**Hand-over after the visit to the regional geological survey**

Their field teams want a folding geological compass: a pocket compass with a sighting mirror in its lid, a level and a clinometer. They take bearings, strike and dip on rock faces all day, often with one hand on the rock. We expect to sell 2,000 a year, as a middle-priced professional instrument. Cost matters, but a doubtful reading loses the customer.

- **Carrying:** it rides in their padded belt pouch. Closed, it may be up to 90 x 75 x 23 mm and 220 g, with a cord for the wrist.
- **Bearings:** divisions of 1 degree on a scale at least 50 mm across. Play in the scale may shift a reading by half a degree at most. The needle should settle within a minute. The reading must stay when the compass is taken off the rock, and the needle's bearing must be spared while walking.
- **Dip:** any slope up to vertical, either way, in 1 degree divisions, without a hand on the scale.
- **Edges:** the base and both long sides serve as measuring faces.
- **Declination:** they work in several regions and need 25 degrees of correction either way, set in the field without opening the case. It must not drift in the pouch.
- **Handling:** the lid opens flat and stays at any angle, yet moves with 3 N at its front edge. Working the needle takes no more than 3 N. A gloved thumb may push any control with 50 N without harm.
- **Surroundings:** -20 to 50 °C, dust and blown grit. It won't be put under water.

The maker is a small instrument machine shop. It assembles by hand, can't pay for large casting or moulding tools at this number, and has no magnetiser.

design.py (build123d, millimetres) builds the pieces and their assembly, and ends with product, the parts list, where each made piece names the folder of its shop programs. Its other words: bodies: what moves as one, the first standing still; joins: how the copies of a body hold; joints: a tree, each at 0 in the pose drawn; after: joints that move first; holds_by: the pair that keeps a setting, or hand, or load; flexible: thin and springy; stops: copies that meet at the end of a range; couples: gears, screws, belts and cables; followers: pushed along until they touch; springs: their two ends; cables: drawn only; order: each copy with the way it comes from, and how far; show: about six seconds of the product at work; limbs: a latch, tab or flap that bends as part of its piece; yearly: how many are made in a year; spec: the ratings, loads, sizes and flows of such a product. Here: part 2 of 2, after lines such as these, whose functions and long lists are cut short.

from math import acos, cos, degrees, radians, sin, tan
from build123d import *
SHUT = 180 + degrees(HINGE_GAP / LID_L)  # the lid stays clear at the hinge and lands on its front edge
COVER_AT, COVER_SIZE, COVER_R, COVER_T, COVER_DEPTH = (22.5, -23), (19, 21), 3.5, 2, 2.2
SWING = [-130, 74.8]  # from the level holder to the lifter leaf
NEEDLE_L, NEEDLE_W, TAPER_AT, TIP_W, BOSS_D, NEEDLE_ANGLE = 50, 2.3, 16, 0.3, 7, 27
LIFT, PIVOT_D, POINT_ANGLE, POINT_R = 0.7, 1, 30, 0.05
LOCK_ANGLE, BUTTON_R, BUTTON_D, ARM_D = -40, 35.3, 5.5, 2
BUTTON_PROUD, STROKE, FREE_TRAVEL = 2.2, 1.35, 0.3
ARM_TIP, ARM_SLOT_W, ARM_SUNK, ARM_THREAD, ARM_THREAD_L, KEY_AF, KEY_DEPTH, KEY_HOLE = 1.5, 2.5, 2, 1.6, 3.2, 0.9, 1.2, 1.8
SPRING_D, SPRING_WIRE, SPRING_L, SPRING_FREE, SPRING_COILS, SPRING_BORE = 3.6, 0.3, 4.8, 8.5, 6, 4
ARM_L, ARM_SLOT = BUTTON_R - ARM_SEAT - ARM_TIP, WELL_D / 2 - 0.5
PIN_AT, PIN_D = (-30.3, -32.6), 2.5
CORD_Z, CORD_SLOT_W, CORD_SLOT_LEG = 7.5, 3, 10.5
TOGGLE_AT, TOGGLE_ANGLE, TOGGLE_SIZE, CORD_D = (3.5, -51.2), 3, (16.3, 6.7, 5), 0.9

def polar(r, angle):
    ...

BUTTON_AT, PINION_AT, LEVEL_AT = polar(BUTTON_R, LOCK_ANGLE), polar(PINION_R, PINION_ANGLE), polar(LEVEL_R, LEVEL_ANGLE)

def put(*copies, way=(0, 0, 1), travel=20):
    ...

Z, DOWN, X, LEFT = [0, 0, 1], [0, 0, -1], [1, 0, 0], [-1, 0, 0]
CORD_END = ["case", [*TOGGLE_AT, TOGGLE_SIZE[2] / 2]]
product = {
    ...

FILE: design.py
    "stops": [
        {"joint": "lid", "at": 0, "between": ["Lid-1", "Body-1"]},
        {"joint": "lid", "at": SHUT, "between": ["Lid-1", "Body-1"]},
        {"joint": "button", "at": 0, "between": ["Release arm-1", "Body-1"]},
        {"joint": "button", "at": STROKE, "between": ["Button-1", "Cover-1"]},
        {"joint": "pendulum", "at": SWING[0], "between": ["Pendulum-1", "Level holder-1"]},
        {"joint": "pendulum", "at": SWING[1], "between": ["Pendulum-1", "leaf"]},
        {"joint": "needle.slide", "at": 0, "between": ["Hub-1", "Window-1"]},
        {"joint": "needle.slide", "at": -LIFT, "between": ["Jewel-1", "Pivot-1"]},
    ],

    "springs": [{"copy": "Button spring-1", "from": ["case", [*BUTTON_AT, COVER_DEPTH]], "to": ["button", [*BUTTON_AT, COVER_DEPTH + SPRING_L]]}],
    "cables": [{"d": CORD_D, "finish": "black fabric", "through": [
        [*CORD_END, [-1, 0, 0]], ["case", [-9.5, -47.7, 3], [-1, 0.4, 0]], ["case", [-22, -42.2, 4.5], [-1, 0.55, 0.1]],
        ["case", [-31, -35.5, CORD_Z], [-0.7, 1, 0]], ["case", [PIN_AT[0] - 1.7, PIN_AT[1] + 0.8, CORD_Z], [0.45, 1, 0]],
        ["case", [PIN_AT[0] + 1, PIN_AT[1] + 1.7, CORD_Z], [1, -0.55, 0]], ["case", [-23.8, -35.6, CORD_Z], [1, -0.9, 0]],
        ["case", [-14.4, -43.5, 4], [1, -0.75, -0.1]], ["case", [-2.6, -50.2, 3], [1, -0.3, 0]], [*CORD_END, X]]}],

    "order": [
        {"put": ["Body-1"]},
        put("Sight pin-1"), put("Dial-1"), put("Post-1"),
        {"group": "pendulum", "steps": [{"put": ["Pendulum-1"]}, put("Pendulum bush-1")]}, put("@pendulum"),  # the bush is reamed again, and oiled
        put("Level pad-1"), put("Level holder-1"), put("Vial-1"), put("Level screw-1", "Level screw-2", "Level screw-3"),
        put("Lifter leaf-1"), put("Leaf screw-1"),
        {"group": "button", "steps": [{"put": ["Button-1"]}, put("Button seal-1")]}, put("@button"),
        {"put": ["Release arm-1"], "path": [[*polar(ARM_SLOT - ARM_TIP - ARM_L - ARM_THREAD_L, LOCK_ANGLE), 0], [0, 0, 20]]},
        put("Pivot-1"), put("Lift sleeve-1"), put("Azimuth ring-1"),
        {"group": "adjuster", "steps": [{"put": ["Pinion-1"]}, put("O-ring-1", way=DOWN)]},
        put("@adjuster", way=DOWN), put("Button spring-1", way=DOWN), put("Cover-1", way=DOWN), put("Cover screw-1", "Cover screw-2", way=DOWN),
        {"group": "needle", "steps": [{"put": ["Needle-1"]}, put("Hub-1"), put("Jewel-1"), put("Balance weight-1", way=(*polar(1, NEEDLE_ANGLE), 0))]},
        put("@needle"),  # magnetised before the weight is set against the dip
        put("Window seat-1"), put("Gasket-1"), put("Window-1"),
        put("Snap ring-1"),  # wound into its groove, one end first
        put("Lid-1", way=(0, 1, 0)), put("Thrust washer-1"), put("Hinge screw-2", way=LEFT),
        put("Friction washer-1", way=X), put("Disc spring-1", way=X), put("Hinge screw-1", way=X), put("Mirror-1"),
        put("Lanyard sleeve-1", "Lanyard strap-1"), put("Lanyard pin-1"),  # the pin is pressed in through the cord's loop
    ],
    "show": [
        {"move": {"lid": 60}, "seconds": 1},
        {"move": {"button": STROKE}, "seconds": 0.4},
        {"move": {"needle.turn": 90}, "seconds": 0.9},
        {"move": {"needle.turn": 50}, "seconds": 0.6},
        {"move": {"needle.turn": 63}, "seconds": 0.4},
        {"move": {"button": 0}, "seconds": 0.4},
        {"move": {"pendulum": -70, "pinion": 90}, "seconds": 1},
        {"move": {"lid": SHUT}, "seconds": 1},
        {"move": {"lid": 0}, "seconds": 1},
    ],
    "spec": {"grams": 186, "size": [None, None, 20], "work": [{"drive": "button", "by": "finger", "out": "needle.slide", "travel": LIFT}]},
}
